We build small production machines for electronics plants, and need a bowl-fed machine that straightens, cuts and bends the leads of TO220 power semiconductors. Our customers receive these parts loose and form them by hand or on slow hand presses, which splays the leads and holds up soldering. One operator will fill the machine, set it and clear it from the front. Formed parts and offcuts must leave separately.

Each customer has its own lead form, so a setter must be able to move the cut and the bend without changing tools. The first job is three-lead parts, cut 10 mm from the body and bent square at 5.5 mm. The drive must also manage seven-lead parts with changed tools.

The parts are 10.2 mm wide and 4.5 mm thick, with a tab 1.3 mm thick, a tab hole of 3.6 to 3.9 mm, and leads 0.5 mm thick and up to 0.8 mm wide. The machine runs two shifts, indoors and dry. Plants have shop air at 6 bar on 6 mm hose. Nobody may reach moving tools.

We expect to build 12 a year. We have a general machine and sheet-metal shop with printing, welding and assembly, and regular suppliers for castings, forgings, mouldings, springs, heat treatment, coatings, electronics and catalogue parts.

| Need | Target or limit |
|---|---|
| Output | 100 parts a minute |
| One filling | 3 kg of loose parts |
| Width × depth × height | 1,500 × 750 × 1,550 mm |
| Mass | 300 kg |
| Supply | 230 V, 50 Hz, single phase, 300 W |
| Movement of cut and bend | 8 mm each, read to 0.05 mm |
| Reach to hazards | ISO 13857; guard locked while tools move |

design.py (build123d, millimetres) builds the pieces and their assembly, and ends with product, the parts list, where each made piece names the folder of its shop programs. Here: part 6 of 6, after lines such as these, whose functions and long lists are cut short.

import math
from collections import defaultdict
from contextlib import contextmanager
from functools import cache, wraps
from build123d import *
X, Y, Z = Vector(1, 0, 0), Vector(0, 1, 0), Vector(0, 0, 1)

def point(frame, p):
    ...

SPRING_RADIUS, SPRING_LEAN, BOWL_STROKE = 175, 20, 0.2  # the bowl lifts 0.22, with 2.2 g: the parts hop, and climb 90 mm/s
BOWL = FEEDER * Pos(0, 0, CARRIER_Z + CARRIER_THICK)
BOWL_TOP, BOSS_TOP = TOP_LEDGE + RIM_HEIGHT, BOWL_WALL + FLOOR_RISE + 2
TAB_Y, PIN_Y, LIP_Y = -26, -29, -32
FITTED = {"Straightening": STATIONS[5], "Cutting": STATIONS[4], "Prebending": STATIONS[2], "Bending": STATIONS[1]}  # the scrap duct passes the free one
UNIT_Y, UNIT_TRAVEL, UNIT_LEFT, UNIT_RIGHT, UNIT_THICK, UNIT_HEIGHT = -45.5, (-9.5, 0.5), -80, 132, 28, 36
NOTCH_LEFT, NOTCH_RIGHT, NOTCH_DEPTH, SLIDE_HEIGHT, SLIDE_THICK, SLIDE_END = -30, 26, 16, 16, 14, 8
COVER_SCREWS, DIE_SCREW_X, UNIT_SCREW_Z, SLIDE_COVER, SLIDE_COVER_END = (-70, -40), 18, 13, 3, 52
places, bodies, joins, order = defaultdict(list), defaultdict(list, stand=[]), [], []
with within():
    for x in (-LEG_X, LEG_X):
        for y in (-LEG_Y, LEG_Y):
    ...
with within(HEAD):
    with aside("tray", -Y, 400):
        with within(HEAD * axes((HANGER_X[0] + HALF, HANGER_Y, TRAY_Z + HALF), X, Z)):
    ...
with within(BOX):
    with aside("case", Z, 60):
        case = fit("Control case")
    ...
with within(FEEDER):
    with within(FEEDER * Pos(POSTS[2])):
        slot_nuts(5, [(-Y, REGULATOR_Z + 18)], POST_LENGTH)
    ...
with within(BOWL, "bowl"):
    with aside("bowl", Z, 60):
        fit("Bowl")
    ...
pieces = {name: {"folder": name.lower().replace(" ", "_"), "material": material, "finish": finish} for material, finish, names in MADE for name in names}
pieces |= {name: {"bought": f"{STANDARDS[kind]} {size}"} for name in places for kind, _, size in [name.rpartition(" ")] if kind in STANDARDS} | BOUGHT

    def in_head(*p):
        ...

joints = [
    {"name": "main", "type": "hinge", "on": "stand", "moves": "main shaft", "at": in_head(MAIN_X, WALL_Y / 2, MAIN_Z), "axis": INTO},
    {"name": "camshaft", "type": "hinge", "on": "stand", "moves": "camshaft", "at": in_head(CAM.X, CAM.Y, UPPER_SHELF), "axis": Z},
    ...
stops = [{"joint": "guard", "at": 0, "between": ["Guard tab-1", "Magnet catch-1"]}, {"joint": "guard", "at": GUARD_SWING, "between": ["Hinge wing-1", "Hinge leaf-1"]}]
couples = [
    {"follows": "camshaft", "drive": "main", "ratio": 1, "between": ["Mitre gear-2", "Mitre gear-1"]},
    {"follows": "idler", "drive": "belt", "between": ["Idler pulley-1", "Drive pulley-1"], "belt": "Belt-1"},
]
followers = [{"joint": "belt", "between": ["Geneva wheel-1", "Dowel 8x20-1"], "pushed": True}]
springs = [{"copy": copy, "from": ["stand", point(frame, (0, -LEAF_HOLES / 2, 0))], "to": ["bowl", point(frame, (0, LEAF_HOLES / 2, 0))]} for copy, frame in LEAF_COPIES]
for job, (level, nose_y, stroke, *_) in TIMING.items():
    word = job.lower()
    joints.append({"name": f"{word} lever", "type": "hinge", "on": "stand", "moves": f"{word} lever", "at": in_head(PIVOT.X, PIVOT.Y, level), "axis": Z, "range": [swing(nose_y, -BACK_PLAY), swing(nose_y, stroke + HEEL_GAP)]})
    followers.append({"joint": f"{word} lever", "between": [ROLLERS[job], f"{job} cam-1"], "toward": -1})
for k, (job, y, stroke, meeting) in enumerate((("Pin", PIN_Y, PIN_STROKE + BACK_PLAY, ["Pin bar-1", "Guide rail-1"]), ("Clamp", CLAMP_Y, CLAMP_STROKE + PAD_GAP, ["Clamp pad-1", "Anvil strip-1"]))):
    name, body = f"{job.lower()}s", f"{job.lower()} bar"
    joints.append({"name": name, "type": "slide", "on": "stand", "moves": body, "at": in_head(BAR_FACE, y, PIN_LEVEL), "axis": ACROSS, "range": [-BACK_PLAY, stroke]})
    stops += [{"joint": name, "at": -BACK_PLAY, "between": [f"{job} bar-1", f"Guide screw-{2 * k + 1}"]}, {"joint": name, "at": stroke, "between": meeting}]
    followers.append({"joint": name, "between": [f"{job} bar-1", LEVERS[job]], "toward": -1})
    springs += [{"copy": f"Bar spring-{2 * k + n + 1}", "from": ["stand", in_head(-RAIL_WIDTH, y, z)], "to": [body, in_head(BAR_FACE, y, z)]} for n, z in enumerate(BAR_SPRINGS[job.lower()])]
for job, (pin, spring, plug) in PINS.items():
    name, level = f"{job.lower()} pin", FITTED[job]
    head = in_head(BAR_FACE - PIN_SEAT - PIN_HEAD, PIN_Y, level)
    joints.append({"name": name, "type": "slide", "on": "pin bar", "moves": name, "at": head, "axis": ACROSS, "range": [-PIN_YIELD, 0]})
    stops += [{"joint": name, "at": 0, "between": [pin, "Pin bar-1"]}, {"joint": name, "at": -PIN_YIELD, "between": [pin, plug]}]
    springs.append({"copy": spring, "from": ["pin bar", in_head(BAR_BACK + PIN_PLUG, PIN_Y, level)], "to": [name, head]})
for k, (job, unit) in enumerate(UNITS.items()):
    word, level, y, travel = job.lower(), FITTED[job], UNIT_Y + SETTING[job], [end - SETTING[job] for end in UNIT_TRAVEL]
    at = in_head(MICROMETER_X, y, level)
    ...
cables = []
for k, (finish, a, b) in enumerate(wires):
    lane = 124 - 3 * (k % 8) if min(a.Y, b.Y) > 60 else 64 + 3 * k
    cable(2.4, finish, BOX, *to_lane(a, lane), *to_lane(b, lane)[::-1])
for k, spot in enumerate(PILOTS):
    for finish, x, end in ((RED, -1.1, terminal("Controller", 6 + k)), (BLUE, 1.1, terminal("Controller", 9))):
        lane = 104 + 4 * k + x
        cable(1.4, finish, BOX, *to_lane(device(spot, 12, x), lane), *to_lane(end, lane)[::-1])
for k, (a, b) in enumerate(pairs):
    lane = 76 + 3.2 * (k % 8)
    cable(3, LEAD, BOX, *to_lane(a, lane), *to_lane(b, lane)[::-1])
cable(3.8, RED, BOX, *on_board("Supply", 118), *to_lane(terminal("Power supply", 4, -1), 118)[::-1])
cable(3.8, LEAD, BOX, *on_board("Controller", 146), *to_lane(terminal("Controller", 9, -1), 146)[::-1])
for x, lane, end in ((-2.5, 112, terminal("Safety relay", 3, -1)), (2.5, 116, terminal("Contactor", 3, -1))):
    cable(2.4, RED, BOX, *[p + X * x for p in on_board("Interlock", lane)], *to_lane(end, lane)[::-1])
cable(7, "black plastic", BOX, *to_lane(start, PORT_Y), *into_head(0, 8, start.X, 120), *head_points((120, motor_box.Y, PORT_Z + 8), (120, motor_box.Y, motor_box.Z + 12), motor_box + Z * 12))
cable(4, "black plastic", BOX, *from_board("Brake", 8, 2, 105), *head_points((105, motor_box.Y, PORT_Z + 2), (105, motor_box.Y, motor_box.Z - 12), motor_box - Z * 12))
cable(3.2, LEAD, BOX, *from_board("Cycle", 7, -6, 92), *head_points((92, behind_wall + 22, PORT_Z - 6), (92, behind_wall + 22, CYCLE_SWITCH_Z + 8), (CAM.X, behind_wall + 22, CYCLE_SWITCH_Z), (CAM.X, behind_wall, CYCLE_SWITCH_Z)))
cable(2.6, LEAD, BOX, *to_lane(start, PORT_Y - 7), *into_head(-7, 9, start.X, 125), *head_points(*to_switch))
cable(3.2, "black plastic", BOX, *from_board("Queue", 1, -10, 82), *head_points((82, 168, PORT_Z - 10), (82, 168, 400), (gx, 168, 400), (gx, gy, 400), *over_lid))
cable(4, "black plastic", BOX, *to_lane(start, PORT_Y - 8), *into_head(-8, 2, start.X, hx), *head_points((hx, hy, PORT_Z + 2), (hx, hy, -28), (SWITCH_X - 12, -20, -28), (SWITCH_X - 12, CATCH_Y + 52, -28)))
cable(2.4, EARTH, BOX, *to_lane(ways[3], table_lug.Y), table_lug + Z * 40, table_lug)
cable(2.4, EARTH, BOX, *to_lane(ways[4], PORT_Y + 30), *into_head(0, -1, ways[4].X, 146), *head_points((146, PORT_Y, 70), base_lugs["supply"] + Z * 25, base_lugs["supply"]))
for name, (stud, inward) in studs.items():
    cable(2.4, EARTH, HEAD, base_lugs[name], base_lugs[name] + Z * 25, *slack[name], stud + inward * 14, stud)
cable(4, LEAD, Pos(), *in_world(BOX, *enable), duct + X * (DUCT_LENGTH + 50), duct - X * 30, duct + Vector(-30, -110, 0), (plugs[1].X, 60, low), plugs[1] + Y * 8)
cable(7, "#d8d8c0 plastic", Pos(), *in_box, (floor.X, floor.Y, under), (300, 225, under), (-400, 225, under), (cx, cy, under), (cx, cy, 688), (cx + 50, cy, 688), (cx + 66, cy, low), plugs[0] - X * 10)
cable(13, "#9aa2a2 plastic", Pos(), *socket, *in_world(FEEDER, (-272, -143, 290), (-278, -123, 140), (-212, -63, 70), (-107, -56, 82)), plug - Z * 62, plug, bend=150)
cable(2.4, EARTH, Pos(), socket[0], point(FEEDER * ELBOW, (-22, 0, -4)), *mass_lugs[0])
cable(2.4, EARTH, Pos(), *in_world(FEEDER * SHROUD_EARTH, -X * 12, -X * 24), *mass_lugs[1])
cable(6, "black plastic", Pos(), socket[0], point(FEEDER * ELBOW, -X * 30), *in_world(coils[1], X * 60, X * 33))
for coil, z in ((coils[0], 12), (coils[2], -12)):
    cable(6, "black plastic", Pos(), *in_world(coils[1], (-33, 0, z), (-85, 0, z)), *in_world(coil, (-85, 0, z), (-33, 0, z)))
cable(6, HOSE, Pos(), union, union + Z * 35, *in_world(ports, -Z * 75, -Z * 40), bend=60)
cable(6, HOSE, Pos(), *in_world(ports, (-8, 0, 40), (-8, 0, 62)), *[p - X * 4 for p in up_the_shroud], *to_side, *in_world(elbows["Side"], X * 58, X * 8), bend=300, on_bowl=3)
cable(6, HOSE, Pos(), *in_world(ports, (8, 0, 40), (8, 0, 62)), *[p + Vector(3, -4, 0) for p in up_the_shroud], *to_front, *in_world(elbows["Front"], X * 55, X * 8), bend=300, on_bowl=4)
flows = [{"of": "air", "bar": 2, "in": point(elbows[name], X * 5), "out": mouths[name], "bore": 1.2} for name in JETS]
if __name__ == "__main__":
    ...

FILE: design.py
    product = {
        "name": "Bowl-fed lead cutting and bending automat",
        "yearly": 12,
        "pieces": pieces,
        "bodies": bodies,
        "joins": joins,
        "joints": joints,
        "stops": stops,
        "couples": couples,
        "followers": followers,
        "springs": springs,
        "cables": cables,
        "order": order,
        # The dowel holes are reamed through both pieces, once these are lined up and screwed tight. The seats of cover and die set the slide's play.
        "tolerances": {
            "together": [["Head base", "Tool plate"], ["Head base", "Gear wall"], ["Tool plate", "Guide rail"], ["Tool plate", "Backing rail"]],
            "Unit carrier": {"features": [{"at": [0, y, UNIT_SCREW_Z], "place": 0.02} for y in (-UNIT_THICK, -NOTCH_DEPTH)]},
        },
        "drives": [
            {"joint": "main", "by": ["Gearmotor-1", "Gearmotor shaft-1"], "rated": 6, "peak": 12, "speed": 600, "brake": True},
            # Three magnets of 400 N at radius 115; 0.2 degree at 50 Hz is 63 degrees a second, and closes 0.4 of the air gap.
            {"joint": "bowl", "by": ["Magnet-1", "Armature-1"], "rated": 69, "peak": 138, "speed": 63},
        ],
        "tools": [{"on": "Index pin-1", "at": in_head(0, PIN_Y, FITTED["Straightening"]), "payload_kg": 0.006}, {"on": "Bowl-1", "at": point(BOWL, Z * BOSS_TOP), "payload_kg": 3}],
        "show": [
            {"move": {"main": 180, "bowl": BOWL_STROKE}, "seconds": 0.7, "steady": True},
            {"move": {"main": 360, "bowl": -BOWL_STROKE}, "seconds": 0.7, "steady": True},
            {"move": {"main": 540, "bowl": BOWL_STROKE}, "seconds": 0.7, "steady": True},
            {"move": {"main": 720, "bowl": 0}, "seconds": 0.7, "steady": True},
            {"move": {"guard": 65}, "seconds": 0.9},
            {"move": {"cutting micrometer": -1440}, "seconds": 0.8},
            {"move": {"guard": 0}, "seconds": 0.8},
            {"move": {"main": 1080}, "seconds": 1, "steady": True},
        ],
        "spec": {"grams": 245000, "size": [None, None, 1375], "volts": 230, "watts": 300, "flows": flows},
    }
